Hi, next job: a desktop CNC router engraver for a tool-hire firm. They rent to sign shops and small workshops, and their machines come back wet, knocked about and run into their ends. They want 800 a year. The work area is 300 x 400 mm with at least 65 mm of lift, in boards up to 500 mm long, 60 mm thick and 15 kg. It must take 150 N sideways at the cutter and travel at 2000 mm/min. Two people carry it, so 50 kg at most without the control box, and it gets a bench place 800 mm wide and 950 mm deep, including everything that moves.

Customers cut aluminium with coolant, so it needs to catch the coolant and drain it to a hose. The spindle is the one they already stock: 80 mm round, 2.2 kW, 24,000 rpm, water-cooled, ER20, 5.6 kg. The control box exists too. It has three stepper channels (36 V, 3 A, no feedback), the spindle inverter and three limit inputs, and its leads must unplug from the machine. Spindle water comes in 8 mm hose, coolant in 6 mm. An axis has to stop by itself before it hits anything, the head mustn't drop when the power goes, and counter staff should be able to swap a motor with hex keys. It's mains and water in one machine, so earth it properly.

Works cost should stay under about 1,100 euros without spindle and control box. The maker is a small machine shop with a sheet-metal corner. They can't grind, and they won't put more than about 3,000 euros of tooling into any one part.

---

**Keeping the water out of the Y axis**

The bench place settles the layout. If the table moved, a 500 mm board on 408 mm of travel would sweep 908 mm. That leaves 21 mm at each end of the 950 for tray wall, splash and hoses, and the drive would push board, bed and a wet tray together. So the board stays still and a gantry moves.

A gantry driven at both sides above the tray needs two Y motors, or a shaft or belt to join its two drives, and the control box has three channels in all. I drive it from the middle instead, underneath. A 15 mm cross plate passes below the tray with 5 mm of air, and the uprights stand outside the tray walls. The tray then roofs the Y screw and shafts. The price is a bed that can be held only at its ends.

The lengths follow. A 98 mm cross plate between end plates 506 mm apart travels 408 mm. A 100 mm carriage between uprights 408 mm apart travels 308. An 83 mm slide between plates 163 mm apart travels 80. Each limit switch opens 4 mm before its hard stop, which leaves 400, 300 and 72 mm. From 33.3 mm/s at 200 mm/s², an axis stops in 33.3²/400 = 2.8 mm. The switches stand beside the track and a 30 degree ramp passes over each roller, so an overrun lands on a plate and never on a switch.

The uprights sweep forward at the foot. This puts the Y bearing blocks between the spindle, 85 mm ahead of them, and the X screw, 59 mm behind.

**Force at the cutter**

A belt on a 40 mm-per-turn pulley gives 0.75 x 2π/0.040 = 118 N from a 1.5 N m stepper at half torque. That is short of 150 N, and the head would fall at power-off. A plain trapezoidal screw would push hard enough, but its nut wears into backlash under hire use. I take a rolled 12 x 4 ball screw on all three axes. At 2000 mm/min it turns at 500 rpm.

At 90% efficiency a motor gives 1.5 x 2π x 0.9/0.004 = 2120 N holding, and half of that, 1060 N, running. Y needs 150 N plus about 5 N to accelerate 24 kg. Z needs 150 N plus 75 N of head weight, or 0.16 N m against 0.75. With no feedback I want that margin, because a lost step goes unseen. The coupling is rated 2 N m.

With the current off, the head's weight asks 75 x 0.004/2π x 0.9 = 0.04 N m back through the screw. I estimate motor detent and seal drag at 0.09 N m, so there is no brake.

Each screw is held at its motor end by a matched, sealed 7900 pair and floats in a sealed 608 at the other. The retainer stands 0.3 mm off its plate, so it always clamps the outer rings and needs no shim. Its M3 screws must be drawn crosswise to 0.5 N m.

**Round shafts instead of rails**

Profiled rails would be stiffer. They cost more, and they want long, flat, straight seats from a shop that cannot grind. Round hard-chromed shafts need only bores in the end plates, so the cost target chooses them.

Y has two 20 mm shafts 240 mm apart, each with one long housed bush. X has two 20 mm shafts 88 mm apart, above and below its screw. With the head at its lower stop, 150 N along Y at the collet nut puts 150 x 220/88 = 375 N on the lower one. At 16 mm they would bend 2.4 times as far. I estimate that the tool sags 0.09 mm at mid travel and gives 0.2 mm to 150 N with the head 20 mm up, and about 0.25 mm at the lower stop. That is the price of shafts held only at their ends.

Z has two 16 mm shafts and four bushes, end to end in the slide, with centres 37 mm apart. The side load, taken at the collet nut, and the head weight put about 360 N on a bush rated 774 N. A blunt plunge at 1060 N, 78 mm ahead of the screw, gives 1060 x 78/37/2 = 1,120 N, just under a static rating of about 1,180 N. A dead stall onto the bed exceeds it, and so does that plunge with the side load added. A longer slide would cost lift. So this stays open: before release Z needs bushes of a higher static rating, or less motor current, so that a stall stays within it. Whether the control box allows that I have to ask the buyer.

**Plates, profiles and sheet at 800 a year**

The frame plates hold about 2.6 litres of metal: 7 kg in aluminium, 20 kg in steel. Steel would take the machine past 50 kg, so they are milled from 15 mm 6061 and anodised. Dowels set the uprights and the Z plates, each with a diamond pin as its partner to take up the scatter between holes.

Die-casting tools are out of the budget; extrusion dies should come within it, but the carriage block's wide hollow one has yet to be priced. Side profiles, bed strips, beam, carriage block, slide, spindle clamp and motor spacers are therefore 6063 extrusions. Their screw ports, T-slots and bores come in the section, which leaves the mill the ends, seats, ramps and cross holes. The bed is three strips of one section, 359.6 x 574 mm in all, with six 8 mm T-slots.

The tray is 1.5 mm stainless 304, folded, with welded ends and a drain stub flush with its floor. O-rings seal each bed screw under it. Chain shelf and brackets are zinc-plated S235. The front cover is folded 5052.

**Leads, hoses and earth**

Leads plug into a gasketed box behind the base. Cables and hoses run along a shelf, through one drag chain to the left upright, up a wrapped loom and through a second chain on the beam. A tie holds the loom to the upright; loose, it would bow into the head's way. The spindle earth, its socket, the box and the tray each end on a screw of their own in the rear plate. A screw would keep the control box's separate earth lead from unplugging, so that one latches onto a 6 mm pin beside them. The connector's other half goes on the lead.

**Order of assembly and service**

The base goes first: rear plate, side profiles, Y shafts, the cross plate with its blocks and screw, then the front plate. Socket box and Y drive follow, then tray and bed. Next come left upright, beam, X shafts, carriage, right upright and cover. The slide drops onto its shafts before the top plate closes them. Spindle, coolant parts and chains come last.

A motor comes off with four M5 screws and one coupling screw, reached through a hole in the spacer. Its lead has a latched plug. The Y motor needs one too, because its lead ends inside the socket box and would tie the motor to it. The ball screw stays held, but it can turn: with the Z motor and its detent gone, the head may sink onto a hand. So an engraved plate beside the Z motor says: first switch off the control box and unplug its leads, then clear the bed, take out the cutter and wind the head down to its lower stop by the knob. The front cover is shut in by the top plate, so X is greased through the gap above it.

**Against the brief**

- Work area 300 x 400 mm: met exactly between the switches, so they must be set with a gauge. It begins 2 mm behind the bed's front edge, which leaves no room for a clamp there at full reach.
- Lift 65 mm: met, 72. At the lower switch the collet nut is still 28 mm above the bed, so for a short cutter the spindle has to be slid down in its clamp.
- Board 500 mm long: met, the bed is 574. Board 60 mm thick: met, with 91 mm under the carriage and 40 mm left for the cutter at the upper switch.
- 15 kg board: met. Spread over three strips it sags them about 0.05 mm. The same 150 N at the middle of one strip bends it 0.25 mm.
- 150 N at the cutter: met on bush ratings. A tip 40 mm below the collet nut adds 150 x 40/37/2 = 81 N, which makes about 441 N against 774. The 0.2 to 0.25 mm of give, and more at that tip, is to be tested.
- 2000 mm/min: to be tested under load.
- 50 kg: my budget is 38 kg and the sum of the pieces comes nearer 43. Met on either, to be weighed.
- Bench place 800 x 950 mm: met, about 670 x 825 with the X chain at the right stop and the coolant hose at the front.
- Stops before it hits: to be tested at the ends of travel, where 2.8 mm stands against 4. Missed for a clamp, a board or the bed in the cutter's way, which nothing senses. I know no cheap cure, so I ask the buyer: is stopping at the ends of travel enough? At the hard stops the spindle clears the tray's side walls by 1.5 mm. The jointed hose clears the rim by 4 mm only as set, and a customer can bend it, so it still needs a stay that keeps it above the rim.
- Head holds without power: to be tested.
- Wet, knocked about and run into the ends: not shown. The tray roofs Y, but the X and Z bushes and the blackened screws can rust, which a wet test must settle. Knocks are to be tested too, and the screw bearings worked out for a 2120 N stall against an end plate.
- Coolant caught and drained: to be tested for leaks. The floor is level, so it drains to a film, not dry.
- Leads unplug: met for motors, spindle, switches and the control box's separate earth lead.
- Motor swap with hex keys: met on all three axes, whose motor leads have plugs.
- Earthing: missed for the gantry, which has no earth lead of its own; to be tested for the rest. A chafed spindle cable could make the gantry live, so an earth lead must run from the rear plate through the chains to upright and carriage. Whether the chains have room has to be worked out.
- Spindle, control box and hoses: met, with an 80 mm clamp, three 36 V, 3 A steppers, one switch loop an axis, two 8 mm unions and one 6 mm.
- Cost and tooling: not costed. Both need prices before release, against 1,100 euros a machine and 3,000 a part. Round shafts, one drive used three times and extruded sections serve it.

I haven't yet drawn the gantry's earth lead or the coolant hose's stay into the model below. Without them I won't release the machine.

design.py (build123d, millimetres) builds the pieces and their assembly, and ends with product, the parts list, where each made piece names the folder of its shop programs. Its other words: bodies: what moves as one, the first standing still; joins: how the copies of a body hold; joints: a tree, each at 0 in the pose drawn; holds_by: the pair that keeps a setting, or hand, or load; stops: copies that meet at the end of a range; loops: pins that close a linkage; couples: gears, screws, belts and cables; followers: pushed along until they touch; cables: drawn only; order: each copy with the way it comes from, and how far; show: about six seconds of the product at work; carries: the load of its use; yearly: how many are made in a year; spec: the ratings, loads, sizes and flows of such a product; drives: what moves each axis; tools: tool points with their payload; unit: two parts of one bought reducer or screw. Part 1 of 4:

FILE: design.py
"""CNC desktop router: moving gantry, three ball-screw axes, coolant tray and a 2.2 kW water-cooled spindle."""

import math
from functools import cache

from build123d import *


# ---------------------------------------------------------------- shop standards
PITCH = {2: 0.4, 3: 0.5, 4: 0.7, 5: 0.8, 6: 1, 8: 1.25}  # ISO metric coarse
CLEAR = {3: 3.4, 4: 4.5, 5: 5.5, 6: 6.6, 8: 9}
COUNTERBORE = {5: (10, 5.5), 6: (11, 6.5)}  # diameter, depth
RUN_OUT = 3  # pitches drilled below a blind thread
LEAD_IN = 0.5  # chamfer at the mouth of a seat; seats are bored H7 for shafts, bushes, ball nuts and bearings as sold
PLATE = 15  # all frame plates
CORNER_R = 3
EDGE_BREAK, EDGE_R = 0.3, 1  # on cut edges that a hand meets, and on the corners of the frame plates
DOWEL_D, DOWEL_L = 5, 16  # ISO 2338
DIAMOND_D, DIAMOND_LAND, DIAMOND_FLATS = 4.98, 1.2, 3.5  # the second pin of each pair is relieved toward the first, and takes up the scatter of their distance
DIAMOND_SHANK = 6  # wider than the hole that its head enters, so the plate shuts the pin in
PIN_SHANKS, PIN_PRESS, PIN_REAMED = (DOWEL_D, DIAMOND_SHANK), 0.02, 0.2  # the holes that keep the pins are reamed and drilled this much under size
DOWEL_DEEP, DOWEL_DRILL_DEEP = DOWEL_L / 2, 9
M6_DEEP, SMALL_DEEP = 13.5, 8  # blind threads: M6, and M3 and M4
G18_D, G18_PITCH, G18_CORE = 9.73, 0.907, 8.8  # pipe thread G1/8, sealed with thread paste

# ---------------------------------------------------------------- travels, and where the axes stand
OVERRUN = 4  # from a limit switch to the hard stop; from the rapid speed an axis stops in 2.8 mm at 200 mm/s2
X_TRAVEL, Y_TRAVEL, Z_TRAVEL = (work + 2 * OVERRUN for work in (300, 400, 72))  # from stop to stop
CARRIAGE_X = 14  # right of the middle
Y_TO_REAR = 18  # gantry to its rear stop
Z_TO_BOTTOM = 20  # slide to its lower stop

# ---------------------------------------------------------------- limit switches; they stand on the end plates, and a ramp on the moving block passes over each roller
SWITCH_PITCH, SWITCH_T = 9.5, 6.4  # 20 mm microswitch: x along it, y toward the cam, z = 0 on the bracket
LEVER_HINGE, LEVER_REACH, LEVER_LIFT, LEVER_SWING, LEVER_W, ROLLER_D, ROLLER_RISE = (-8.6, 7.6), 16, 12.5, 10.5, 3.6, 4.8, 3.4
SWITCH_CAM = 14.4  # the cam's face, midway between switching (14.8) and bottoming (14)
SWITCH_SET = 11.8 + OVERRUN  # the plate's face; the switch opens when the cam's end comes to 11.8
CAM_RISE, CAM_ANGLE = 3.5, 30
CAM_L = CAM_RISE / math.tan(math.radians(CAM_ANGLE))
ANGLE_LEG, ANGLE_FOOT, ANGLE_T, ANGLE_LOW, ANGLE_L = 25, 12, 3, -8, 20  # the bracket, sawn from angle
ANGLE_SLOTS, ANGLE_SLOT_Z, ANGLE_ADJUST = (-2, 6), -8, 1.2  # set each way; the switching point scatters by 0.8
LEAD_HOLE_D, LEAD_GROOVE_D, LEAD_GROOVE_IN = 4.5, 3.4, 1.2  # the sheathed lead between two switches snaps into an extruded groove

# ---------------------------------------------------------------- the drive that all three axes share; z = 0 on the outer face of the motor's plate
SCREW_D, SCREW_LEAD = 12, 4  # rolled ball screw 1204
NUT_D, NUT_L, NUT_FLANGE_D, NUT_FLANGE_T, NUT_FLATS, NUT_PCD = 24, 40, 40, 10, 30, 32
NUT_HOLES = [(i * NUT_PCD / 2 * math.sqrt(0.5), j * NUT_PCD / 2 * math.sqrt(0.5)) for i in (-1, 1) for j in (-1, 1)]
NUT_THREAD_DEEP = 11.5
NUT_SLOT_W, NUT_SLOT_DEEP = 31, 14.5  # room for the flange and its screw heads
THRUST_BORE, BEARING_OD, THRUST_W = 10, 22, 6  # sealed 7900 pair, back to back; its preload is ground in and taken up by the lock nut
FLOAT_BORE, FLOAT_W, FLOAT_SET = 8, 7, 4  # 608, a push fit between shoulder and circlip, and how far it sits inside its plate
THRUST_PROUD = 1.5  # the pair stands out of its seat and centres the retainer
THRUST_SEAT = 2 * THRUST_W - THRUST_PROUD
RETAINER_D, RETAINER_T, RETAINER_BORE, RETAINER_PCD = 38.1, 4, 18, 30
RETAINER_GAP = 0.3  # it stands clear of the plate, so that its screws, drawn crosswise to 0.5 N m, clamp the outer rings whatever their width
RETAINER_RELIEF_D, RETAINER_RELIEF = 22, 0.4  # running room under the lock nut's corners
RETAINER_RECESS = THRUST_PROUD - RETAINER_GAP
RETAINER_HOLES = [(i * RETAINER_PCD / 2 * math.sqrt(0.5), j * RETAINER_PCD / 2 * math.sqrt(0.5)) for i in (-1, 1) for j in (-1, 1)]
LOCK_NUT_L, LOCK_NUT_COLLAR, JOURNAL_END, DRIVE_END = 8, 3, 9.5, 19
COUPLING_D, COUPLING_L, COUPLING_Z, COUPLING_HUB = 25, 26, 10, 8
COUPLING_RELIEF_D = 9  # between its hubs, so that the beams flex clear of both shaft ends
COUPLING_SCREWS = [(-4, 8, z) for z in (COUPLING_HUB / 2, COUPLING_L - COUPLING_HUB / 2)]
MOTOR_W, MOTOR_L, MOTOR_PITCH, MOTOR_PILOT, MOTOR_SHAFT, MOTOR_SHAFT_L = 56.4, 76, 47.14, 38.1, 8, 21  # NEMA 23
MOTOR_FLANGE, MOTOR_FRONT_CAP, MOTOR_REAR_CAP, MOTOR_ROTOR_D = 5, 10, 11, 38
MOTOR_HOLES = [(i * MOTOR_PITCH / 2, j * MOTOR_PITCH / 2) for i in (-1, 1) for j in (-1, 1)]
SPACER_W, SPACER_L, SPACER_BORE, SPACER_R = 57, 42, 32, 3
SPACER_PILOT, SPACER_PILOT_DEEP = 38.2, 8  # takes the NEMA 23 pilot at one end, the retainer and its screws at the other
SPACER_KEY_D = 7  # ways in to both screws of the coupling
SPACER_KEY_HOLES = [(-SPACER_W / 2, y, COUPLING_Z + z) for _, y, z in COUPLING_SCREWS]
KNOB_D, KNOB_L, KNOB_GAP = 40, 15, 2
SEAT_DEEP, X_SEAT_DEEP = 4, 8  # blind seats of the guide shafts
SHAFT_THREAD_DEEP = 17

# ---------------------------------------------------------------- base, under the tray
FOOT_H, FOOT_SCREW = 20, 6
END_W, END_H, FRONT_Y, Y_SPAN = 376, 75, 65, 506  # end plates and the room between them
BASE_TOP = FOOT_H + END_H
REAR_Y = FRONT_Y + PLATE + Y_SPAN
Y_AXIS_Z = 55
END_LOW, END_HIGH = FOOT_H - Y_AXIS_Z, BASE_TOP - Y_AXIS_Z
END_RELIEF_X, FRONT_RELIEF_H, FRONT_BELLY, REAR_RELIEF_H = 126, 19, 3, 5
Y_SHAFT_D, Y_SHAFT_X, Y_SHAFT_SCREW = 20, 120, 8
Y_SHAFTS = [(-Y_SHAFT_X, 0), (Y_SHAFT_X, 0)]
SIDE_W, SIDE_H, SIDE_T = 42, 44, 14  # L profile
SIDE_PORTS = [(SIDE_T / 2, SIDE_T / 2), (SIDE_W - SIDE_T / 2, SIDE_T / 2), (SIDE_T / 2, SIDE_H - SIDE_T / 2)]
SIDE_SCREWS = [(s * (END_W / 2 - u), END_LOW + v) for s in (-1, 1) for u, v in SIDE_PORTS]
SIDE_THREAD_DEEP = 17
SIDE_FLOOR, SIDE_WALL = 6, 2  # the two tapped walls, and the others
SIDE_GROOVE_V = 39
FOOT_U, FOOT_INSET = SIDE_W / 2, 30
SIDE_FEET = [-FOOT_INSET, FOOT_INSET - Y_SPAN]
SHELF_SCREW_V, SHELF_SCREW_INSET, SHELF_SCREW_PITCH = 23, 24, 150
SIDE_SHELF = [SHELF_SCREW_INSET + k * SHELF_SCREW_PITCH - Y_SPAN for k in range(3)]
BLOCK_H, BLOCK_W, BLOCK_L, BLOCK_T, BLOCK_PITCH_X, BLOCK_PITCH_Y = 21, 54, 96, 35, 40, 70  # SC20LUU housed bush
BLOCK_SEAT, BLOCK_SEAT_PLAY = 1, 1  # the left block lies against its seat's shoulder and squares the gantry; the right one finds its shaft
HOUSING_W, HOUSING_L, HOUSING_LOW, HOUSING_HIGH = 56, 30, 18, BLOCK_H - BLOCK_SEAT  # Y nut housing
HOUSING_SCREWS = [(i * 21, j * 8) for i in (-1, 1) for j in (-1, 1)]
Y_SWITCH_AT = [(u, HOUSING_HIGH - SWITCH_CAM) for u in (161, 158)]  # front and rear
Y_LEAD_HOLE = (162, -12)

# ---------------------------------------------------------------- tray and bed
TRAY_W, TRAY_L, TRAY_H, TRAY_T, TRAY_HOLE = 394, 680, 100, 1.5, 6  # thickness and holes
STRIP_PITCH, STRIP_H, STRIP_L, STRIPS = 120, 16, 574, 3
STRIP_PLAY = 0.4  # in each seam, for the scatter of the extruded width
STRIP_W = STRIP_PITCH - STRIP_PLAY
SLOT_X, SLOT_W, SLOT_LIP, SLOT_ROOM, SLOT_ROOM_H = 20, 8, 4.5, 14.5, 7
STRIP_SKIN, STRIP_WEB = 2, 2
BED_Y = FRONT_Y + PLATE + Y_SPAN / 2
STRIP_X = [(k - (STRIPS - 1) / 2) * STRIP_PITCH for k in range(STRIPS)]
STRIP_HOLES = [(i * SLOT_X, j * (Y_SPAN + PLATE) / 2) for j in (-1, 1) for i in (-1, 1)]
STRIP_HEAD_D, STRIP_SEAT = 10, 2.5  # the bed screws' heads lie below the bolts' way along the slots
BED_SCREW_X = [x + i * SLOT_X for x in STRIP_X for i in (-1, 1)]
BED_SCREWS = [(x, BED_Y + j * (Y_SPAN + PLATE) / 2) for j in (-1, 1) for x in BED_SCREW_X]
BED_THREAD_DEEP = 9.5
SEAL_D, SEAL_CORD, SEAL_DEEP = 10, 1.5, 1.15  # O-ring 7 x 1.5, squeezed 23% round a blind thread
DRAIN_AT = (158, 642)
DRAIN_D, DRAIN_HOLE, DRAIN_COLLAR_D, DRAIN_COLLAR_T, DRAIN_MOUTH = 16, 16.2, 20, 2, 1  # welded in from below, flush with the floor
DRAIN_NECK, DRAIN_TAIL_D, DRAIN_BARB_D, DRAIN_BARB_L, DRAIN_BARBS, DRAIN_BORE = 12, 12, 13.2, 6, 3, 9  # 12 mm hose

# ---------------------------------------------------------------- gantry; plate sizes count from the X screw, forward and up
X_SPAN = 408
CROSS_W = Y_SPAN - Y_TRAVEL
GANTRY_Y = REAR_Y - Y_TO_REAR - CROSS_W / 2
CROSS_TOP = Y_AXIS_Z + HOUSING_HIGH + PLATE
BLOCK_SCREWS = [(x + i * BLOCK_PITCH_X / 2, j * BLOCK_PITCH_Y / 2) for x, _ in Y_SHAFTS for i in (-1, 1) for j in (-1, 1)]
BLOCK_SEATS = [-Y_SHAFT_X - BLOCK_SEAT_PLAY / 2, Y_SHAFT_X]
CROSS_END_SCREWS, CROSS_END_DOWELS = [-28, 4, 38], [-12, 21]
X_AXIS_Y, X_AXIS_Z = 578, 319
X_SHAFT_D, X_SHAFT_SCREW = 20, 8  # at mid travel they let the tool sag 0.09 mm, and give 0.2 mm to 150 N along Y
X_SHAFTS = [(0, -50), (0, 38)]
UP_FRONT, UP_TOP, UP_NOSE_U, UP_NOSE_V = 46, 74, 13, 22
UP_TOE, UP_TOE_TOP, UP_LEDGE, UP_SWEEP_TOP, UP_SWEEP_R, UP_ROOT_R = 98, -137, 4, -24, 157, 8.5
UP_BACK, UP_WAIST, UP_WAIST_V, UP_HEEL = 44, 26, -84, 25  # rear edge
UP_LOW = CROSS_TOP - PLATE - X_AXIS_Z
UP_CROSS_SCREWS = [(X_AXIS_Y - GANTRY_Y - y, UP_LOW + PLATE / 2) for y in CROSS_END_SCREWS]
UP_CROSS_DOWELS = [(X_AXIS_Y - GANTRY_Y - y, UP_LOW + PLATE / 2) for y in CROSS_END_DOWELS]
BEAM_FRONT, BEAM_BACK, BEAM_LOW, BEAM_WALL, BEAM_LIP, BEAM_LIP_T = -27, -41, -58, 2, -7, 6  # hollow inside
BEAM_PORTS = [((BEAM_FRONT + BEAM_BACK) / 2, v) for v in (-50, 7, 64)]
BEAM_BOSS, BEAM_GROOVE = 7, ((BEAM_FRONT + BEAM_BACK) / 2, BEAM_LOW + LEAD_GROOVE_IN)
LEAD_CLIP_SCREWS = [(40, -112), (-14, -90)]  # for the X switch lead, outside the left upright
COVER_U, COVER_LOW, COVER_HIGH, COVER_T, COVER_FLANGE = 28, -54, 55, 2.5, 17  # COVER_U: its back face
COVER_PLAY = 0.2  # at each end, so that it slips in between the uprights; its screws draw the flanges up
COVER_L = X_SPAN - 2 * COVER_PLAY
COVER_SCREWS = [(40, -39), (40, 40)]

# ---------------------------------------------------------------- carriage and Z slide
CARRIAGE_L, CARRIAGE_T, CARRIAGE_LOW, CARRIAGE_HIGH = X_SPAN - X_TRAVEL, 48, -100, 63  # behind the cover
CARRIAGE_VOID_W, CARRIAGE_VOID_H, CARRIAGE_VOID_V = 34, 10, (-24, -75)
CARRIAGE_GROOVE_X, CARRIAGE_GROOVE = 7, 4  # the cores between the Z switches lie in it, bedded in silicone, clear of the cover
CORE_STOCK = 1.2  # extruded bores are this much smaller than finished
X_BUSH_D, X_BUSH_L, X_CLIP_D, X_CLIP_T = 32, 42, 33.7, 1.2  # LM20UU, DIN 472
Z_BUSH_D, Z_BUSH_L, Z_CLIP_D, Z_CLIP_T = 28, 37, 29.4, 1.2  # LM16UU, end to end, DIN 472
CLIP_LAND, CLIP_PLAY = 3.1, 0.1
Z_SPAN = CARRIAGE_HIGH - CARRIAGE_LOW
SLIDE_L = Z_SPAN - Z_TRAVEL
SLEEVE_PLAY, SLEEVE_WALL = 0.2, 2.4  # play in the bore, and between the bushes
X_SLEEVE_L = CARRIAGE_L - 2 * (CLIP_LAND + X_CLIP_T + CLIP_PLAY + X_BUSH_L) - SLEEVE_PLAY
Z_REACH = 66  # Z screw ahead of the X screw
Z_AXIS_Y, Z_TOP = X_AXIS_Y - Z_REACH, X_AXIS_Z + CARRIAGE_HIGH + PLATE
Z_PLATE_W, TOP_FRONT, TOP_BACK, BOTTOM_FRONT = 96, -29, 70, -25
BOTTOM_BACK = Z_REACH + CARRIAGE_T / 2
TOP_ROW = Z_REACH - 18  # screws and dowels into the carriage block
TOP_SCREWS, TOP_BRACKET_SCREWS = [(-40, TOP_ROW), (40, TOP_ROW)], [(-14, TOP_ROW), (14, TOP_ROW)]
TOP_DOWELS = [(-27, TOP_ROW), (27, TOP_ROW)]
Z_LEAD_HOLE = (12, 32)
WARNING_W, WARNING_L, WARNING_T, WARNING_AT, WARNING_PITCH = 17, 64, 1, (-38, 6), 56  # engraved plate beside the Z motor
WARNING_HOLES = [(0, j * WARNING_PITCH / 2) for j in (-1, 1)]
WARNING_SCREWS = [(WARNING_AT[0] + x, WARNING_AT[1] + y) for x, y in WARNING_HOLES]
BOTTOM_SCREWS = [(i * 38, Z_REACH + j * 14) for i in (-1, 1) for j in (-1, 1)]
BOTTOM_DOWELS = [(-20, Z_REACH), (20, Z_REACH)]
X_SWITCH_AT = [(-CARRIAGE_T / 2 - SWITCH_CAM, v) for v in (-69, -72)]  # left and right, under the beam
Z_SHAFT_D, Z_SHAFT_X, Z_SHAFT_SCREW = 16, 32, 6
Y_SHAFT_L, X_SHAFT_L, Z_SHAFT_L = Y_SPAN + SEAT_DEEP + PLATE, X_SPAN + 2 * X_SEAT_DEEP, Z_SPAN + SEAT_DEEP + PLATE - 1
Z_SHAFTS = [(-Z_SHAFT_X, 0), (Z_SHAFT_X, 0)]
SLIDE_W, SLIDE_FRONT, SLIDE_BACK, WING_T, WING_DROP = 86, -30, 18, 12, 15
SLIDE_VOID_W, SLIDE_VOID_H, SLIDE_VOID_AT, SLIDE_BOSS_D = 36, 9, (20, -22), 34
RIB_X, RIB_W, RIB_BACK, RIB_CAM_END = 22, 8, 30, 23  # two ribs on its back are the Z switches' cams
CAM_CUTTER_OFF = 1  # the tip of the cone that cuts a cam runs this far beside it
SLIDE_TOP = Z_TOP - PLATE - (Z_TRAVEL - Z_TO_BOTTOM)
Z_SWITCH_AT = [(side * (RIB_X - SWITCH_CAM), 29.5) for side in (1, -1)]  # bottom and top

# ---------------------------------------------------------------- spindle, clamp and coolant
SPINDLE_D, SPINDLE_SHELL, SPINDLE_CAP, SPINDLE_NOSE_D, SPINDLE_NOSE, SPINDLE_RIM = 80, 211, 28, 60, 14, 9
SPINDLE_Z = 216  # lower end of the shell; set by sliding it in its clamp
COLLET_NUT_D, COLLET_NUT_L, COLLET_NUT_Z = 34, 21, -59  # ER20, M25 x 1.5
SPINDLE_PORTS, SPINDLE_PLUG_Y = [(-13, -25), (13, -25)], 10
CLAMP_W, CLAMP_L, CLAMP_BACK, CLAMP_FRONT, CLAMP_EAR, CLAMP_FLAT, CLAMP_EAR_X = 116, 55, 48, -50, -36, 40, 41
CLAMP_SLIT, CLAMP_SLIT_Y, CLAMP_DROP = 2.5, -14, 17  # CLAMP_DROP: below the slide's top
CLAMP_GROOVE_X, CLAMP_GROOVE_W, CLAMP_GROOVE = 24, 18, 3  # in its back
CLAMP_SCREWS = [(i * 50, z) for i in (-1, 1) for z in (-15, -40)]  # the left pair holds the clamp to the slide, the right pair draws the slit shut
CLAMP_WASHER_T, CLAMP_SPRING_T = 1.6, 2
SPINDLE_Y = Z_AXIS_Y + SLIDE_FRONT - CLAMP_BACK
COOLANT_W, COOLANT_L, COOLANT_H, COOLANT_Y = 18, 36, 33, -28  # block; COOLANT_Y: its front, from the spindle
COOLANT_SCREWS = [(14, -5.5), (14, -27.5)]
COOLANT_IN_Y, COOLANT_BORE, COOLANT_PORT_DEEP, COOLANT_PORT_DRILL = 26, 5, 7.5, 9.5
COOLANT_THREAD_DEEP = 9
VALVE_L, VALVE_BALL_Z, VALVE_TURN = 20, 8, 45
BEAD_PITCH, BEAD_BALL, BEAD_START = 14, 5.5, 13
BEAD_HEADINGS = [(23, 2), (34, -4), (43, -21), (46, -23), (48, -19), (49, -12), (51, -4), (55, 2), (64, 10), (88, 17), (107, 38), (127, 60), (188, 69), (227, 51), (232, 27), (203, 24), (197, 50)]  # round to the right, and down
# So set, the hose aims at the cutter and passes 4 mm above the tray's rim with the slide at its lower stop

# ---------------------------------------------------------------- drag chains and what carries them
LINK_P, LINK_H, LINK_W, LINK_IN_H, LINK_IN_W, LINK_BEND = 30, 23, 34, 18, 25, 38
LINK_END_L, LINK_END_HOLES, LINK_END_FLOOR, LINK_SEAT = 40, (20, 33), 3, 12.5  # LINK_SEAT: pin above the face that carries an end
X_CHAIN_U, X_CHAIN_START, X_CHAIN_END, X_CHAIN_R, X_CHAIN_LINKS = -23, -154, 24, 47, 21  # X_CHAIN_END: from the carriage's middle
Y_CHAIN_X, Y_CHAIN_START, Y_CHAIN_END, Y_CHAIN_R, Y_CHAIN_LINKS = -221, 484, 412, 70, 23
LOOM_D, TIE_W, TIE_T = 20, 4.8, 1.2
TIE_MOUNT_AT = (40, -25)  # its screw, outside the left upright
TIE_MOUNT_W, TIE_MOUNT_T, TIE_MOUNT_TAIL, TIE_MOUNT_REACH, TIE_MOUNT_BAR, TIE_PLAY = 10, 2, 5, 12, 2, 0.2  # its slot stands out past the upright's front edge
SHELF_T, BRACKET_T = 2, 3  # bent at an inside radius of one thickness
SHELF_Z, SHELF_W, SHELF_LEG, SHELF_FRONT, SHELF_L, SHELF_TAB_H, SHELF_TAB_IN = 23, 54, 29, 150, 592, 52, 5
SHELF_RIB, SHELF_RIB_END = 16, SHELF_L - 7  # behind the frame the leg runs on lower, under the cables
SHELF_PORTS, SHELF_PORT_D = [(-42, 19), (-17, 19), (-29.5, 40)], 14.4
Y_BRACKET_L, Y_BRACKET_H, Y_BRACKET_SCREWS, Y_BRACKET_THREAD_DEEP = 56, 42, (-16, -33), 11.5
Y_BRACKET_Z = SHELF_Z + 2 * Y_CHAIN_R
X_BRACKET_W, X_BRACKET_FOOT, X_BRACKET_WEB = 52, 40, 68  # behind the Z motor
X_BRACKET_H = X_AXIS_Z + UP_TOP + 2 * X_CHAIN_R - Z_TOP
X_BRACKET_BACK = Z_REACH - X_CHAIN_U + LINK_W / 2
BEAM_CHAIN_HOLES = [h - X_CHAIN_START - X_SPAN / 2 for h in LINK_END_HOLES]
SHELF_CHAIN_HOLES = [(Y_CHAIN_X + END_W / 2, Y_CHAIN_START + h - FRONT_Y - PLATE) for h in LINK_END_HOLES]
X_BRACKET_HOLES = [(X_CHAIN_END - h, Z_REACH - X_CHAIN_U) for h in LINK_END_HOLES]
Y_BRACKET_HOLES = [(Y_CHAIN_X + (X_SPAN + PLATE) / 2, Y_CHAIN_END + h - X_AXIS_Y + UP_TOE) for h in LINK_END_HOLES]

# ---------------------------------------------------------------- socket box on the rear plate, counted from the Y screw
BOX_U, BOX_W, BOX_LOW, BOX_HIGH, BOX_DEEP, BOX_T, BOX_FLANGE = 46, 90, -27, 37, 65, 1.5, 16  # a hat section, shut by two welded walls
BOX_SCREWS = [(u, v) for u in (BOX_U - 10, BOX_U + BOX_W + 10) for v in (-18, 26)]
GASKET_FREE, GASKET_T, GASKET_LAP = 3, 2, 1.5  # foam frame under it, squeezed 33%; it laps each wall by this much
GX16_HOLE, POWER_HOLE = 16.2, 20.2
BOX_COLUMNS, BOX_ROWS = (63, 91, 119), (-10, 19)
(BOX_POWER, BOX_X_MOTOR), (BOX_SMALL_GLAND, BOX_Z_MOTOR), (BOX_LIMITS, BOX_Y_MOTOR) = [[(u, v) for v in BOX_ROWS] for u in BOX_COLUMNS]
BOX_GX16 = {"limits": BOX_LIMITS, "Z motor": BOX_Z_MOTOR, "X motor": BOX_X_MOTOR, "Y motor": BOX_Y_MOTOR}
BOX_LARGE_GLAND = (4, 25)  # in the left wall: up, and out from the plate
SMALL_GLAND, LARGE_GLAND, GLAND_PLAY = 12, 25, 0.2  # M12 x 1.5 and M25 x 1.5
BOARD_AT, BOARD_W, BOARD_T, BOARD_PITCH, BOARD_HOLE, BOARD_STANDOFF = (76, 0), 44, 1.6, 36, 3.2, 6
BOARD_HOLES = [(i * BOARD_PITCH / 2, j * BOARD_PITCH / 2) for i in (-1, 1) for j in (-1, 1)]
BOARD_SCREWS = [(BOARD_AT[0] + u, BOARD_AT[1] + v) for u, v in BOARD_HOLES]
BOARD_PLUGS = {"X": (-10, -9), "Y": (0, -9), "Z": (10, -9), "out": (0, 16)}
EARTH_AT = [(127, -19), (127, 18), (127, 28), (-60, 20), (-60, -10)]  # one conductor each, on bare spots: socket, spindle and box inside; tray and control box outside
BOX_EARTH_AT, TRAY_EARTH_AT, EARTH_WASHER_T, EARTH_TAG_T, STUD_FLANGE = (105, 4.5), (60, 640), 0.5, 0.8, 1
LEAD_CLIP_T, LEAD_CLIP_REACH, LEAD_D, LEAD_CORE_D = 1.2, 9.5, 3, 1.2

LOW, HIGH = (Align.CENTER, Align.CENTER, Align.MIN), (Align.CENTER, Align.CENTER, Align.MAX)
UP, DOWN, LEFT, RIGHT, FRONT, REAR = (0, 0, 1), (0, 0, -1), (-1, 0, 0), (1, 0, 0), (0, -1, 0), (0, 1, 0)


# ---------------------------------------------------------------- features that many pieces have
def facing(normal, points):
    """Places on a face with that outward normal, for holes and for the screws that go into them."""
    return [Plane(p, z_dir=normal).location for p in points]


def level(points, z):
    return [(x, y, z) for x, y in points]


def tapped(size, deep):
    Hole(size / 2, deep)
    Hole((size - PITCH[size]) / 2, deep + RUN_OUT * PITCH[size])


def counterbored(size):
    CounterBoreHole(CLEAR[size] / 2, COUNTERBORE[size][0] / 2, COUNTERBORE[size][1], PLATE)


def seat(d, deep):
    Hole(d / 2, deep)
    Cone(d / 2, d / 2 + LEAD_IN, LEAD_IN, align=HIGH, mode=Mode.SUBTRACT)


def broken_mouth(d):
    Cone(d / 2, d / 2 + EDGE_BREAK, EDGE_BREAK, align=HIGH, mode=Mode.SUBTRACT)


def pin_holes(normal, points):
    """For a dowel and a diamond pin."""
    for place, shank in zip(facing(normal, points), PIN_SHANKS):
        with Locations(place):
            Hole((shank - PIN_PRESS) / 2, DOWEL_DEEP)
            Hole((shank - PIN_REAMED) / 2, DOWEL_DRILL_DEEP)


def motor_end():
    """In a plate at the motor's end of an axis: the thrust bearings' seat, and the threads for retainer and motor."""
    seat(BEARING_OD, THRUST_SEAT)
    Hole(RETAINER_BORE / 2, PLATE)
    with Locations(*RETAINER_HOLES):
        tapped(3, SMALL_DEEP)
    with Locations(*MOTOR_HOLES):
        Hole(5 / 2, PLATE)


def shaft_seat(d, deep, screw):
    seat(d, deep)
    Hole(CLEAR[screw] / 2, PLATE)


def far_end(shafts, shaft_d, deep, screw):
    """In the plate at the other end: the floating bearing's bore and the shafts' blind seats."""
    seat(BEARING_OD, PLATE)
    with Locations(*shafts):
        shaft_seat(shaft_d, deep, screw)


def switch_place(at, toward_cam, at_motor):
    """A limit switch before the inner face of an end plate, its roller toward the plate."""
    way = Vector(UP if at_motor else DOWN)
    return Plane(Vector(*at, -PLATE * at_motor) - way * SWITCH_SET, x_dir=way, z_dir=way.cross(Vector(toward_cam))).location


def bracket_holes(place):
    return [tuple((place * Pos(SWITCH_SET, y, ANGLE_SLOT_Z)).position) for y in ANGLE_SLOTS]


FRONT_SWITCH, REAR_SWITCH = switch_place(Y_SWITCH_AT[0], REAR, False), switch_place(Y_SWITCH_AT[1], REAR, True)
LEFT_SWITCH, RIGHT_SWITCH = switch_place(X_SWITCH_AT[0], RIGHT, True), switch_place(X_SWITCH_AT[1], RIGHT, False)
BOTTOM_SWITCH, TOP_SWITCH = switch_place(Z_SWITCH_AT[0], RIGHT, False), switch_place(Z_SWITCH_AT[1], LEFT, True)


def switch_threads(place, normal):
    with Locations(*facing(normal, bracket_holes(place))):
        tapped(3, SMALL_DEEP)


def bush_bores(shafts, d, clip_d, clip_t, length):
    """Two bores down from z = 0 for ball bushes, with a circlip groove near each end."""
    with Locations(*shafts):
        seat(d, length)
        with Locations((0, 0, -CLIP_LAND), (0, 0, CLIP_LAND + clip_t + CLIP_PLAY - length)):
            Cylinder(clip_d / 2, clip_t + CLIP_PLAY, align=HIGH, mode=Mode.SUBTRACT)


def bent(points, t):
    """The section of a sheet whose middle runs through the points, bent at an inside radius of one thickness."""
    with BuildSketch() as section:
        with BuildLine():
            FilletPolyline(*points, radius=1.5 * t)
        trace(line_width=t)
    return section.sketch


def corners(sheet, t):
    """The edges across a sheet's thickness."""
    return [edge for edge in sheet.edges().filter_by(GeomType.LINE) if math.isclose(edge.length, t)]


def cut_edges(sheet, t):
    """The edges that the laser leaves along both sides of a bent sheet."""
    across = corners(sheet, t)
    return [edge for face in sheet.faces() if 2 * face.area / face.outer_wire().length < t for edge in face.edges() if edge not in across]


def rims(plate):
    """The outer edges of a plate's two faces."""
    low, *_, high = plate.faces().sort_by(Axis.Z)
    return [*low.outer_wire().edges(), *high.outer_wire().edges()]


# ================================================================ made pieces: base
def front_outline():
    with BuildSketch() as outline:
        with BuildLine():
            peak = (END_RELIEF_X - FRONT_RELIEF_H, END_LOW + FRONT_RELIEF_H)
            Polyline(peak, (END_RELIEF_X, END_LOW), (END_W / 2, END_LOW), (END_W / 2, END_HIGH), (-END_W / 2, END_HIGH), (-END_W / 2, END_LOW), (-END_RELIEF_X, END_LOW), (-peak[0], peak[1]))
            ThreePointArc((-peak[0], peak[1]), (0, END_LOW + FRONT_BELLY), peak)
        make_face()
        fillet(outline.vertices().filter_by_position(Axis.Y, peak[1] - 1, peak[1] + 1), 10)
        fillet(outline.vertices().filter_by(lambda v: abs(v.X) > END_RELIEF_X - 1), EDGE_R)
    return outline.sketch


def rear_outline():
    with BuildSketch() as outline:
        with Locations((0, END_LOW)):
            Rectangle(END_W, END_H, align=(Align.CENTER, Align.MIN))
            Trapezoid(2 * END_RELIEF_X, REAR_RELIEF_H, 45, align=(Align.CENTER, Align.MIN), mode=Mode.SUBTRACT)
        fillet(outline.vertices().group_by(Axis.Y)[1], 10)
        fillet(outline.vertices().filter_by(lambda v: abs(v.X) > END_RELIEF_X - 1), EDGE_R)
    return outline.sketch


END_BED_HOLES = [(x, END_HIGH, -PLATE / 2) for x in BED_SCREW_X]


def bed_holes():
    with Locations(*facing(REAR, END_BED_HOLES)):
        tapped(5, BED_THREAD_DEEP)
        Hole(SEAL_D / 2, SEAL_DEEP)


def make_front_plate():
    with BuildPart() as plate:
        extrude(front_outline(), amount=PLATE, dir=DOWN)
        chamfer(rims(plate), EDGE_BREAK)
        far_end(Y_SHAFTS, Y_SHAFT_D, SEAT_DEEP, Y_SHAFT_SCREW)
        switch_threads(FRONT_SWITCH, UP)
        with Locations(*facing(DOWN, level(SIDE_SCREWS, -PLATE))):
            counterbored(5)
            broken_mouth(COUNTERBORE[5][0])
        with Locations(*facing(DOWN, [(0, 0, -PLATE)])):
            broken_mouth(BEARING_OD)
        bed_holes()
    return plate.part


def make_rear_plate():
    with BuildPart() as plate:
        extrude(rear_outline(), amount=PLATE, dir=DOWN)
        chamfer(rims(plate), EDGE_BREAK)
        motor_end()
        with Locations(*Y_SHAFTS):
            seat(Y_SHAFT_D, PLATE)
        with Locations(*SIDE_SCREWS):
            counterbored(5)
            broken_mouth(COUNTERBORE[5][0])
        with Locations(*BOX_SCREWS, *EARTH_AT):
            tapped(4, SMALL_DEEP)
        with Locations(*BOARD_SCREWS):
            tapped(3, SMALL_DEEP)
        with Locations(Y_LEAD_HOLE):
            Hole(LEAD_HOLE_D / 2, PLATE)
        switch_threads(REAR_SWITCH, DOWN)
        bed_holes()
    return plate.part


def side_section():
    with BuildSketch() as section:
        Polygon((0, 0), (SIDE_W, 0), (SIDE_W, SIDE_T), (SIDE_T, SIDE_T), (SIDE_T, SIDE_H), (0, SIDE_H), align=None)
        fillet(section.vertices(), 1)
        boss, void = SIDE_T - SIDE_WALL, SIDE_T - SIDE_WALL - SIDE_FLOOR
        with Locations((boss, SIDE_FLOOR)):
            RectangleRounded(SIDE_W - 2 * boss, void, 1.5, align=Align.MIN, mode=Mode.SUBTRACT)
        with Locations((SIDE_FLOOR, SIDE_T)):
            RectangleRounded(void, SIDE_H - SIDE_T - boss, 1.5, align=Align.MIN, mode=Mode.SUBTRACT)
        with Locations(*SIDE_PORTS):
            Circle((5 - PITCH[5]) / 2, mode=Mode.SUBTRACT)
        with Locations((SIDE_T - LEAD_GROOVE_IN, SIDE_GROOVE_V)):
            Circle(LEAD_GROOVE_D / 2, mode=Mode.SUBTRACT)
    return section.sketch


def make_side_profile():
    with BuildPart() as profile:
        extrude(side_section(), amount=Y_SPAN, dir=DOWN)
        with Locations(*level(SIDE_PORTS, 0), *level(SIDE_PORTS, -Y_SPAN)):
            Hole(5 / 2, SIDE_THREAD_DEEP)
        with Locations(*facing(FRONT, [(FOOT_U, 0, z) for z in SIDE_FEET])):
            Hole(FOOT_SCREW / 2, SIDE_FLOOR)
        with Locations(*facing(LEFT, [(0, SHELF_SCREW_V, z) for z in SIDE_SHELF])):
            Hole(4 / 2, SIDE_FLOOR)
    return profile.part


def guide_shaft(d, length, screw, both_ends):
    with BuildPart() as shaft:
        Cylinder(d / 2, length, align=LOW)  # hard-chromed and ground to g6 as sold
        chamfer(shaft.edges().filter_by(GeomType.CIRCLE), LEAD_IN)
        with Locations(*facing(DOWN, [(0, 0, 0)]), *facing(UP, [(0, 0, length)] * both_ends)):
            tapped(screw, SHAFT_THREAD_DEEP)
    return shaft.part


def make_y_shaft():
    return guide_shaft(Y_SHAFT_D, Y_SHAFT_L, Y_SHAFT_SCREW, True)


def make_x_shaft():
    return guide_shaft(X_SHAFT_D, X_SHAFT_L, X_SHAFT_SCREW, True)


def make_z_shaft():
    return guide_shaft(Z_SHAFT_D, Z_SHAFT_L, Z_SHAFT_SCREW, False)


def housing_outline():
    with BuildSketch() as outline:
        with Locations((0, HOUSING_HIGH)):
            Rectangle(HOUSING_W, HOUSING_HIGH + HOUSING_LOW, align=(Align.CENTER, Align.MAX))
        chamfer(outline.vertices().group_by(Axis.Y)[0], 2)
    return outline.sketch


HOUSING_HOLES = [(x, -HOUSING_LOW, z - HOUSING_L / 2) for x, z in HOUSING_SCREWS]


def make_nut_housing():
    with BuildPart() as housing:
        extrude(housing_outline(), amount=HOUSING_L, dir=DOWN)
        seat(NUT_D, HOUSING_L)
        with Locations(*NUT_HOLES):
            tapped(4, NUT_THREAD_DEEP)
        with Locations(*facing(FRONT, HOUSING_HOLES)):
            Hole(CLEAR[5] / 2)
    return housing.part


def angle_section():
    with BuildSketch() as section:
        with Locations((0, SWITCH_SET)):
            Rectangle(ANGLE_T, ANGLE_LEG, align=Align.MAX)
            Rectangle(ANGLE_FOOT, ANGLE_T, align=Align.MAX)
    return section.sketch


SWITCH_HOLES = [(side * SWITCH_PITCH / 2, 0, 0) for side in (-1, 1)]


def make_switch_bracket():
    with BuildPart() as bracket:
        extrude(Plane.ZX.offset(ANGLE_LOW) * angle_section(), amount=ANGLE_L, dir=REAR)
        with Locations(*SWITCH_HOLES):
            Hole(2 / 2, ANGLE_T)
        with BuildSketch(Plane.YZ.offset(SWITCH_SET)):
            with Locations(*[(y, ANGLE_SLOT_Z) for y in ANGLE_SLOTS]):
                SlotCenterToCenter(2 * ANGLE_ADJUST, CLEAR[3])
        extrude(amount=-ANGLE_T, mode=Mode.SUBTRACT)
    return bracket.part


# ================================================================ made pieces: tray and bed
TRAY_HOLES = [(x, y - TRAY_T) for x, y in BED_SCREWS]
TRAY_DRAIN = (DRAIN_AT[0], DRAIN_AT[1] - TRAY_T)


def make_tray():
    side = (TRAY_W - TRAY_T) / 2
    with BuildPart() as tray:
        extrude(Plane.XZ * bent([(-side, TRAY_H), (-side, TRAY_T / 2), (side, TRAY_T / 2), (side, TRAY_H)], TRAY_T), amount=TRAY_L - 2 * TRAY_T, dir=REAR)
        chamfer(tray.edges().filter_by(Axis.Y).group_by(Axis.Z)[-1], EDGE_BREAK)  # the rim is dressed with the welds
        with Locations(*TRAY_HOLES):
            Hole(TRAY_HOLE / 2, TRAY_T)
        with Locations(TRAY_DRAIN):
            Hole(DRAIN_HOLE / 2, TRAY_T)
    return tray.part


def tray_end_outline():
    with BuildSketch() as outline:
        Rectangle(TRAY_W, TRAY_H, align=(Align.CENTER, Align.MIN))
        fillet(outline.vertices().group_by(Axis.Y)[0], 2 * TRAY_T)
    return outline.sketch


def make_tray_end():
    with BuildPart() as wall:
        extrude(tray_end_outline(), amount=TRAY_T, dir=UP)
        chamfer(rims(wall), EDGE_BREAK)
    return wall.part


def strip_section():
    lip, room = STRIP_H - SLOT_LIP, STRIP_H - SLOT_LIP - SLOT_ROOM_H
    with BuildSketch() as section:
        Rectangle(STRIP_W, STRIP_H, align=(Align.CENTER, Align.MIN))
        chamfer(section.vertices(), 0.8)
        half = [(SLOT_ROOM / 2, room), (SLOT_ROOM / 2, lip), (SLOT_W / 2, lip), (SLOT_W / 2, STRIP_H)]
        with Locations((-SLOT_X, 0), (SLOT_X, 0)):
            Polygon(*half, *[(-x, y) for x, y in reversed(half)], align=None, mode=Mode.SUBTRACT)
        wall = SLOT_ROOM / 2 + STRIP_WEB
        with Locations((0, STRIP_H / 2)):
            RectangleRounded(2 * (SLOT_X - wall), STRIP_H - 2 * STRIP_SKIN, 1.5, mode=Mode.SUBTRACT)
            outer = STRIP_W / 2 - STRIP_WEB - SLOT_X - wall
            with GridLocations(2 * (SLOT_X + wall) + outer, 0, 2, 1):
                RectangleRounded(outer, STRIP_H - 2 * STRIP_SKIN, 1.5, mode=Mode.SUBTRACT)
    return section.sketch


def make_bed_strip():
    with BuildPart() as strip:
        extrude(Plane.XZ * strip_section(), amount=STRIP_L / 2, both=True)
        with Locations(*level(STRIP_HOLES, STRIP_H)):
            CounterBoreHole(CLEAR[5] / 2, STRIP_HEAD_D / 2, STRIP_H - STRIP_SEAT, STRIP_H)
    return strip.part


def drain_outside():
    """Hose tail, neck and collar as (radius, z), from the tip up to the tray's underside."""
    tip, neck, collar = -DRAIN_NECK - DRAIN_BARBS * DRAIN_BARB_L, DRAIN_TAIL_D / 2, DRAIN_COLLAR_D / 2
    barbs = [p for k in range(DRAIN_BARBS) for p in ((neck, tip + k * DRAIN_BARB_L), (DRAIN_BARB_D / 2, tip + (k + 0.7) * DRAIN_BARB_L))]
    return [*barbs, (neck, -DRAIN_NECK), (neck, -DRAIN_COLLAR_T), (collar, -DRAIN_COLLAR_T), (collar, 0)]


def make_drain():
    outside, bore = drain_outside(), DRAIN_BORE / 2
    with BuildPart() as drain:
        with BuildSketch(Plane.XZ):
            Polygon((bore, outside[0][1]), *outside, (DRAIN_D / 2, 0), (DRAIN_D / 2, TRAY_T), (bore + DRAIN_MOUTH, TRAY_T), (bore, TRAY_T - DRAIN_MOUTH), align=None)
        revolve(axis=Axis.Z)
    return drain.part


# ================================================================ made pieces: gantry
def cross_outline():
    with BuildSketch() as outline:
        Rectangle(X_SPAN, CROSS_W)
    return outline.sketch


def cross_end(side, ys):
    return [(side * X_SPAN / 2, y, -PLATE / 2) for y in ys]


def make_cross_plate():
    with BuildPart() as plate:
        extrude(cross_outline(), amount=PLATE, dir=DOWN)
        underside = plate.faces().sort_by(Axis.Z)[0]
        chamfer(underside.edges().filter_by(Axis.X), CAM_L, CAM_RISE, reference=underside)  # the Y switches' cams
        with Locations(*[(x, 0, -PLATE) for x in BLOCK_SEATS]):
            Box(BLOCK_W + BLOCK_SEAT_PLAY, CROSS_W, BLOCK_SEAT, align=LOW, mode=Mode.SUBTRACT)
        with Locations(*BLOCK_SCREWS, *HOUSING_SCREWS):
            Hole(5 / 2, PLATE)
        for side in (-1, 1):
            with Locations(*facing((side, 0, 0), cross_end(side, CROSS_END_SCREWS))):
                tapped(6, M6_DEEP)
            pin_holes((side, 0, 0), cross_end(side, CROSS_END_DOWELS))
    return plate.part


def upright_outline():
    step = UP_BACK - UP_WAIST
    with BuildSketch() as outline:
        with BuildLine():
            edge = Polyline((UP_FRONT, UP_SWEEP_TOP), (UP_FRONT, UP_TOP - UP_NOSE_V), (UP_FRONT - UP_NOSE_U, UP_TOP), (-UP_BACK, UP_TOP), (-UP_BACK, UP_WAIST_V), (-UP_WAIST, UP_WAIST_V - step),
                            (-UP_WAIST, UP_LOW + UP_HEEL), (UP_HEEL - UP_WAIST, UP_LOW), (UP_TOE, UP_LOW), (UP_TOE, UP_TOE_TOP), (UP_TOE - UP_LEDGE, UP_TOE_TOP))
            RadiusArc(edge @ 1, edge @ 0, UP_SWEEP_R)
        make_face()
        square = [(-UP_BACK, UP_TOP), (UP_TOE, UP_LOW)]
        for points, radius in (([(-UP_WAIST, UP_WAIST_V - step), (UP_TOE - UP_LEDGE, UP_TOE_TOP)], UP_ROOT_R), (square, EDGE_R)):
            fillet([v for v in outline.vertices() if any(math.isclose(v.X, x) and math.isclose(v.Y, y) for x, y in points)], radius)
    return outline.sketch


UP_BRACKET_HOLES = [(UP_TOE, Y_BRACKET_Z + z - X_AXIS_Z, -PLATE / 2) for z in Y_BRACKET_SCREWS]


def upright_holes(outer, z):
    with Locations(*facing(outer, level(UP_CROSS_SCREWS + BEAM_PORTS, z))):
        counterbored(6)
        broken_mouth(COUNTERBORE[6][0])
    with Locations(*UP_CROSS_DOWELS):
        Hole(DOWEL_D / 2, PLATE)
    with Locations(*COVER_SCREWS):
        Hole(4 / 2, PLATE)


def make_left_upright():
    with BuildPart() as upright:
        extrude(upright_outline(), amount=PLATE, dir=DOWN)
        chamfer(rims(upright), EDGE_BREAK)
        motor_end()
        with Locations(*facing(DOWN, level(X_SHAFTS, -PLATE))):
            shaft_seat(X_SHAFT_D, X_SEAT_DEEP, X_SHAFT_SCREW)
        upright_holes(UP, 0)
        switch_threads(LEFT_SWITCH, DOWN)
        with Locations(*LEAD_CLIP_SCREWS, TIE_MOUNT_AT):
            tapped(4, SMALL_DEEP)
        with Locations(*facing(RIGHT, UP_BRACKET_HOLES)):
            tapped(4, Y_BRACKET_THREAD_DEEP)
    return upright.part


def make_right_upright():
    with BuildPart() as upright:
        extrude(upright_outline(), amount=PLATE, dir=DOWN)
        chamfer(rims(upright), EDGE_BREAK)
        far_end(X_SHAFTS, X_SHAFT_D, X_SEAT_DEEP, X_SHAFT_SCREW)
        switch_threads(RIGHT_SWITCH, UP)
        upright_holes(DOWN, -PLATE)
        with Locations(*facing(DOWN, [(0, 0, -PLATE)])):
            broken_mouth(BEARING_OD)
    return upright.part


def beam_section():
    with BuildSketch() as section:
        Polygon((BEAM_BACK, BEAM_LOW), (BEAM_FRONT, BEAM_LOW), (BEAM_FRONT, UP_TOP - BEAM_LIP_T), (BEAM_LIP, UP_TOP - BEAM_LIP_T), (BEAM_LIP, UP_TOP), (BEAM_BACK, UP_TOP), align=None)
        fillet(section.vertices(), 1)
        for (u, low), (_, high) in zip(BEAM_PORTS, BEAM_PORTS[1:]):
            with Locations((u, (low + high) / 2)):
                RectangleRounded(BEAM_FRONT - BEAM_BACK - 2 * BEAM_WALL, high - low - 2 * BEAM_BOSS, 3, mode=Mode.SUBTRACT)
        with Locations(*BEAM_PORTS):
            Circle((6 - PITCH[6]) / 2, mode=Mode.SUBTRACT)
        with Locations(BEAM_GROOVE):
            Circle(LEAD_GROOVE_D / 2, mode=Mode.SUBTRACT)
    return section.sketch


BEAM_TOP_HOLES = [(X_CHAIN_U, UP_TOP, z) for z in BEAM_CHAIN_HOLES]


def make_beam():
    with BuildPart() as beam:
        extrude(beam_section(), amount=X_SPAN, dir=DOWN)
        with Locations(*level(BEAM_PORTS, 0), *level(BEAM_PORTS, -X_SPAN)):
            Hole(6 / 2, M6_DEEP)
        with Locations(*facing(REAR, BEAM_TOP_HOLES)):
            Hole(4 / 2, BEAM_LIP_T)
    return beam.part


def make_front_cover():
    end = (COVER_L - COVER_T) / 2
    with BuildPart() as cover:
        extrude(Plane.XZ * bent([(-end, COVER_FLANGE), (-end, COVER_T / 2), (end, COVER_T / 2), (end, COVER_FLANGE)], COVER_T), amount=COVER_HIGH - COVER_LOW, dir=REAR)
        chamfer(cut_edges(cover, COVER_T), EDGE_BREAK)  # brushed
        with Locations(*facing(RIGHT, [(0, v - COVER_LOW, u - COVER_U) for u, v in COVER_SCREWS])):
            Hole(CLEAR[4] / 2)
    return cover.part


# ================================================================ made pieces: drive
def spacer_section():
    with BuildSketch() as section:
        RectangleRounded(SPACER_W, SPACER_W, SPACER_R)
        Circle(SPACER_BORE / 2, mode=Mode.SUBTRACT)
        with Locations(*MOTOR_HOLES):
            Circle(CLEAR[5] / 2, mode=Mode.SUBTRACT)
    return section.sketch


def make_motor_spacer():
    with BuildPart() as spacer:
        extrude(spacer_section(), amount=SPACER_L, dir=UP)
        with Locations(*facing(DOWN, [(0, 0, 0)]), *facing(UP, [(0, 0, SPACER_L)])):
            seat(SPACER_PILOT, SPACER_PILOT_DEEP)
        with Locations(*facing(LEFT, SPACER_KEY_HOLES)):
            Hole(SPACER_KEY_D / 2, SPACER_W / 2)
    return spacer.part


def make_bearing_retainer():
    with BuildPart() as retainer:
        Cylinder(RETAINER_D / 2, RETAINER_T, align=LOW)
        with Locations(*facing(DOWN, [(0, 0, 0)])):
            CounterBoreHole(RETAINER_BORE / 2, BEARING_OD / 2, RETAINER_RECESS)
        with Locations((0, 0, RETAINER_T)):
            Hole(RETAINER_RELIEF_D / 2, RETAINER_RELIEF)
        with Locations(*RETAINER_HOLES):
            Hole(CLEAR[3] / 2)
    return retainer.part


def make_x_bush_sleeve():
    outer = (X_BUSH_D - SLEEVE_PLAY) / 2
    with BuildPart() as sleeve:
        Cylinder(outer, X_SLEEVE_L, align=LOW)
        chamfer(sleeve.edges().filter_by(GeomType.CIRCLE), LEAD_IN)
        Hole(outer - SLEEVE_WALL)
    return sleeve.part

# ================================================================ made pieces: carriage and slide
def carriage_section():
    with BuildSketch() as section:
        with Locations((0, CARRIAGE_LOW)):
            Rectangle(CARRIAGE_T, Z_SPAN, align=(Align.CENTER, Align.MIN))
        Circle((NUT_D - CORE_STOCK) / 2, mode=Mode.SUBTRACT)
        with Locations(*X_SHAFTS):
            Circle((X_BUSH_D - CORE_STOCK) / 2, mode=Mode.SUBTRACT)
        with Locations(*[(0, v) for v in CARRIAGE_VOID_V]):
            RectangleRounded(CARRIAGE_VOID_W, CARRIAGE_VOID_H, 4, mode=Mode.SUBTRACT)
    return section.sketch


def on_carriage(points, v):
    """Holes of the top or bottom plate, on the carriage block."""
    return [(Z_REACH - y, v, -CARRIAGE_L / 2 - x) for x, y in points]


CARRIAGE_GROOVE_Z = -CARRIAGE_L / 2 - CARRIAGE_GROOVE_X


def make_carriage_block():
    with BuildPart() as block:
        extrude(carriage_section(), amount=CARRIAGE_L, dir=DOWN)
        back = block.faces().sort_by(Axis.X)[0]
        chamfer(back.edges().filter_by(Axis.Y), CAM_L, CAM_RISE, reference=back)  # the X switches' cams
        bush_bores(X_SHAFTS, X_BUSH_D, X_CLIP_D, X_CLIP_T, CARRIAGE_L)
        Box(CARRIAGE_T, NUT_SLOT_W, NUT_SLOT_DEEP, align=HIGH, mode=Mode.SUBTRACT)
        with Locations((0, 0, -NUT_SLOT_DEEP)):
            seat(NUT_D, CARRIAGE_L)
            with Locations(*NUT_HOLES):
                tapped(4, NUT_THREAD_DEEP)
        for normal, v, screws, dowels in ((REAR, CARRIAGE_HIGH, TOP_SCREWS + TOP_BRACKET_SCREWS, TOP_DOWELS), (FRONT, CARRIAGE_LOW, BOTTOM_SCREWS, BOTTOM_DOWELS)):
            with Locations(*facing(normal, on_carriage(screws, v))):
                tapped(6, M6_DEEP)
            pin_holes(normal, on_carriage(dowels, v))
        with Locations((CARRIAGE_T / 2, CARRIAGE_LOW, CARRIAGE_GROOVE_Z)):
            Box(CARRIAGE_GROOVE, Z_SPAN, CARRIAGE_GROOVE, align=(Align.MAX, Align.MIN, Align.CENTER), mode=Mode.SUBTRACT)
    return block.part


def z_plate_outline(front, back):
    with BuildSketch() as outline:
        with Locations((0, front)):
            RectangleRounded(Z_PLATE_W, back - front, CORNER_R, align=(Align.CENTER, Align.MIN))
    return outline.sketch


def make_top_plate():
    with BuildPart() as plate:
        extrude(z_plate_outline(TOP_FRONT, TOP_BACK), amount=PLATE, dir=DOWN)
        motor_end()
        with Locations(*Z_SHAFTS):
            seat(Z_SHAFT_D, PLATE)
        switch_threads(TOP_SWITCH, DOWN)
        with Locations(*TOP_SCREWS):
            counterbored(6)
        with Locations(*TOP_BRACKET_SCREWS):
            Hole(CLEAR[6] / 2, PLATE)
        with Locations(*WARNING_SCREWS):
            tapped(3, SMALL_DEEP)
        with Locations(Z_LEAD_HOLE):
            Hole(LEAD_HOLE_D / 2, PLATE)
        with Locations(*TOP_DOWELS):
            Hole(DOWEL_D / 2, PLATE)
    return plate.part


def make_bottom_plate():
    with BuildPart() as plate:
        extrude(z_plate_outline(BOTTOM_FRONT, BOTTOM_BACK), amount=PLATE, dir=DOWN)
        far_end(Z_SHAFTS, Z_SHAFT_D, SEAT_DEEP, Z_SHAFT_SCREW)
        switch_threads(BOTTOM_SWITCH, UP)
        with Locations(*facing(DOWN, level(Z_SHAFTS + BOTTOM_SCREWS, -PLATE))):
            counterbored(6)
        with Locations(*BOTTOM_DOWELS):
            Hole(DOWEL_D / 2, PLATE)
    return plate.part


def slide_section():
    with BuildSketch() as section:
        with Locations((0, SLIDE_FRONT)):
            Rectangle(SLIDE_W, SLIDE_BACK - SLIDE_FRONT, align=(Align.CENTER, Align.MIN))
            Rectangle(CLAMP_W, WING_T, align=(Align.CENTER, Align.MIN))
        with Locations((-RIB_X - RIB_W / 2, 0), (RIB_X + RIB_W / 2, 0)):
            Rectangle(RIB_W, RIB_BACK, align=(Align.CENTER, Align.MIN))
        with Locations(*Z_SHAFTS):
            Circle(SLIDE_BOSS_D / 2)
        fillet(section.vertices().filter_by(lambda v: v.Y > SLIDE_FRONT and abs(v.Y) > 1), 1)
        Circle((NUT_D - CORE_STOCK) / 2, mode=Mode.SUBTRACT)
        with Locations(*Z_SHAFTS):
            Circle((Z_BUSH_D - CORE_STOCK) / 2, mode=Mode.SUBTRACT)
        with Locations(SLIDE_VOID_AT, (-SLIDE_VOID_AT[0], SLIDE_VOID_AT[1])):
            RectangleRounded(SLIDE_VOID_W, SLIDE_VOID_H, 3, mode=Mode.SUBTRACT)
    return section.sketch


SLIDE_CLAMP_HOLES = [(x, SLIDE_FRONT, z - CLAMP_DROP) for x, z in CLAMP_SCREWS]
SLIDE_CAMS = [(UP, -1, 0), (DOWN, 1, -SLIDE_L)]  # the end, the side of its rib, and z


def make_z_slide():
    with BuildPart() as slide:
        extrude(slide_section(), amount=SLIDE_L, dir=DOWN)
        with Locations((0, SLIDE_FRONT, 0)), GridLocations(SLIDE_W + CLAMP_W, 0, 2, 1):
            Box(CLAMP_W, 2 * (WING_T + 1), WING_DROP, align=HIGH, mode=Mode.SUBTRACT)
        bush_bores(Z_SHAFTS, Z_BUSH_D, Z_CLIP_D, Z_CLIP_T, SLIDE_L)
        Box(NUT_SLOT_W, CLAMP_W, NUT_SLOT_DEEP, align=HIGH, mode=Mode.SUBTRACT)
        with Locations((0, 0, -NUT_SLOT_DEEP)):
            seat(NUT_D, SLIDE_L)
            with Locations(*NUT_HOLES):
                tapped(4, NUT_THREAD_DEEP)
        with Locations(*facing(FRONT, SLIDE_CLAMP_HOLES)):
            Hole(8 / 2, WING_T)
        for normal, side, z in SLIDE_CAMS:
            with BuildSketch(Plane((side * (RIB_X - CAM_CUTTER_OFF), RIB_BACK, z), x_dir=REAR, z_dir=-Vector(normal))):
                SlotCenterToCenter(2 * (RIB_BACK - RIB_CAM_END), 2 * (CAM_RISE + CAM_CUTTER_OFF))
            extrude(amount=CAM_L, taper=CAM_ANGLE, mode=Mode.SUBTRACT)
    return slide.part


def clamp_section():
    half = [(CLAMP_FLAT / 2, CLAMP_FRONT), (CLAMP_EAR_X, CLAMP_EAR), (CLAMP_W / 2, CLAMP_EAR), (CLAMP_W / 2, CLAMP_BACK)]
    with BuildSketch() as section:
        Polygon(*half, *[(-x, y) for x, y in reversed(half)], align=None)
        with Locations((-CLAMP_GROOVE_X, CLAMP_BACK), (CLAMP_GROOVE_X, CLAMP_BACK)):
            Trapezoid(CLAMP_GROOVE_W, CLAMP_GROOVE, 45, rotation=180, align=(Align.CENTER, Align.MIN), mode=Mode.SUBTRACT)
        fillet(section.vertices().filter_by(lambda v: v.Y < CLAMP_BACK), 0.5)
        Circle((SPINDLE_D - CORE_STOCK) / 2, mode=Mode.SUBTRACT)
    return section.sketch


CLAMP_HOLES = [(x, CLAMP_EAR, z) for x, z in CLAMP_SCREWS]
CLAMP_COOLANT_HOLES = [(-CLAMP_W / 2, COOLANT_Y + y, z) for y, z in COOLANT_SCREWS]


def make_spindle_clamp():
    with BuildPart() as clamp:
        extrude(clamp_section(), amount=CLAMP_L, dir=DOWN)
        chamfer(rims(clamp), EDGE_BREAK)
        seat(SPINDLE_D, CLAMP_L)
        with Locations(*facing(FRONT, CLAMP_HOLES)):
            Hole(CLEAR[8] / 2, CLAMP_BACK - CLAMP_EAR)
        with Locations(*facing(LEFT, CLAMP_COOLANT_HOLES)):
            tapped(4, COOLANT_THREAD_DEEP)
        with Locations((CLAMP_W / 2, CLAMP_SLIT_Y, 0)):
            Box(CLAMP_W / 2, CLAMP_SLIT, CLAMP_L, align=HIGH, mode=Mode.SUBTRACT)
    return clamp.part


COOLANT_IN, COOLANT_OUT = (0, COOLANT_IN_Y, 0), (0, 0, -COOLANT_H / 2)
COOLANT_HOLES = [(-COOLANT_W / 2, y, z) for y, z in COOLANT_SCREWS]
COOLANT_IN_DEEP, COOLANT_OUT_DEEP = COOLANT_H / 2 + COOLANT_BORE / 2 + 1, COOLANT_IN_Y


def make_coolant_block():
    with BuildPart() as block:
        Box(COOLANT_W, COOLANT_L, COOLANT_H, align=(Align.CENTER, Align.MIN, Align.MAX))
        for normal, port, deep in ((UP, COOLANT_IN, COOLANT_IN_DEEP), (FRONT, COOLANT_OUT, COOLANT_OUT_DEEP)):
            with Locations(*facing(normal, [port])):
                Hole(G18_D / 2, COOLANT_PORT_DEEP)
                Hole(G18_CORE / 2, COOLANT_PORT_DRILL)
                Hole(COOLANT_BORE / 2, deep)
        with Locations(*facing(LEFT, COOLANT_HOLES)):
            Hole(CLEAR[4] / 2, COOLANT_W)
    return block.part
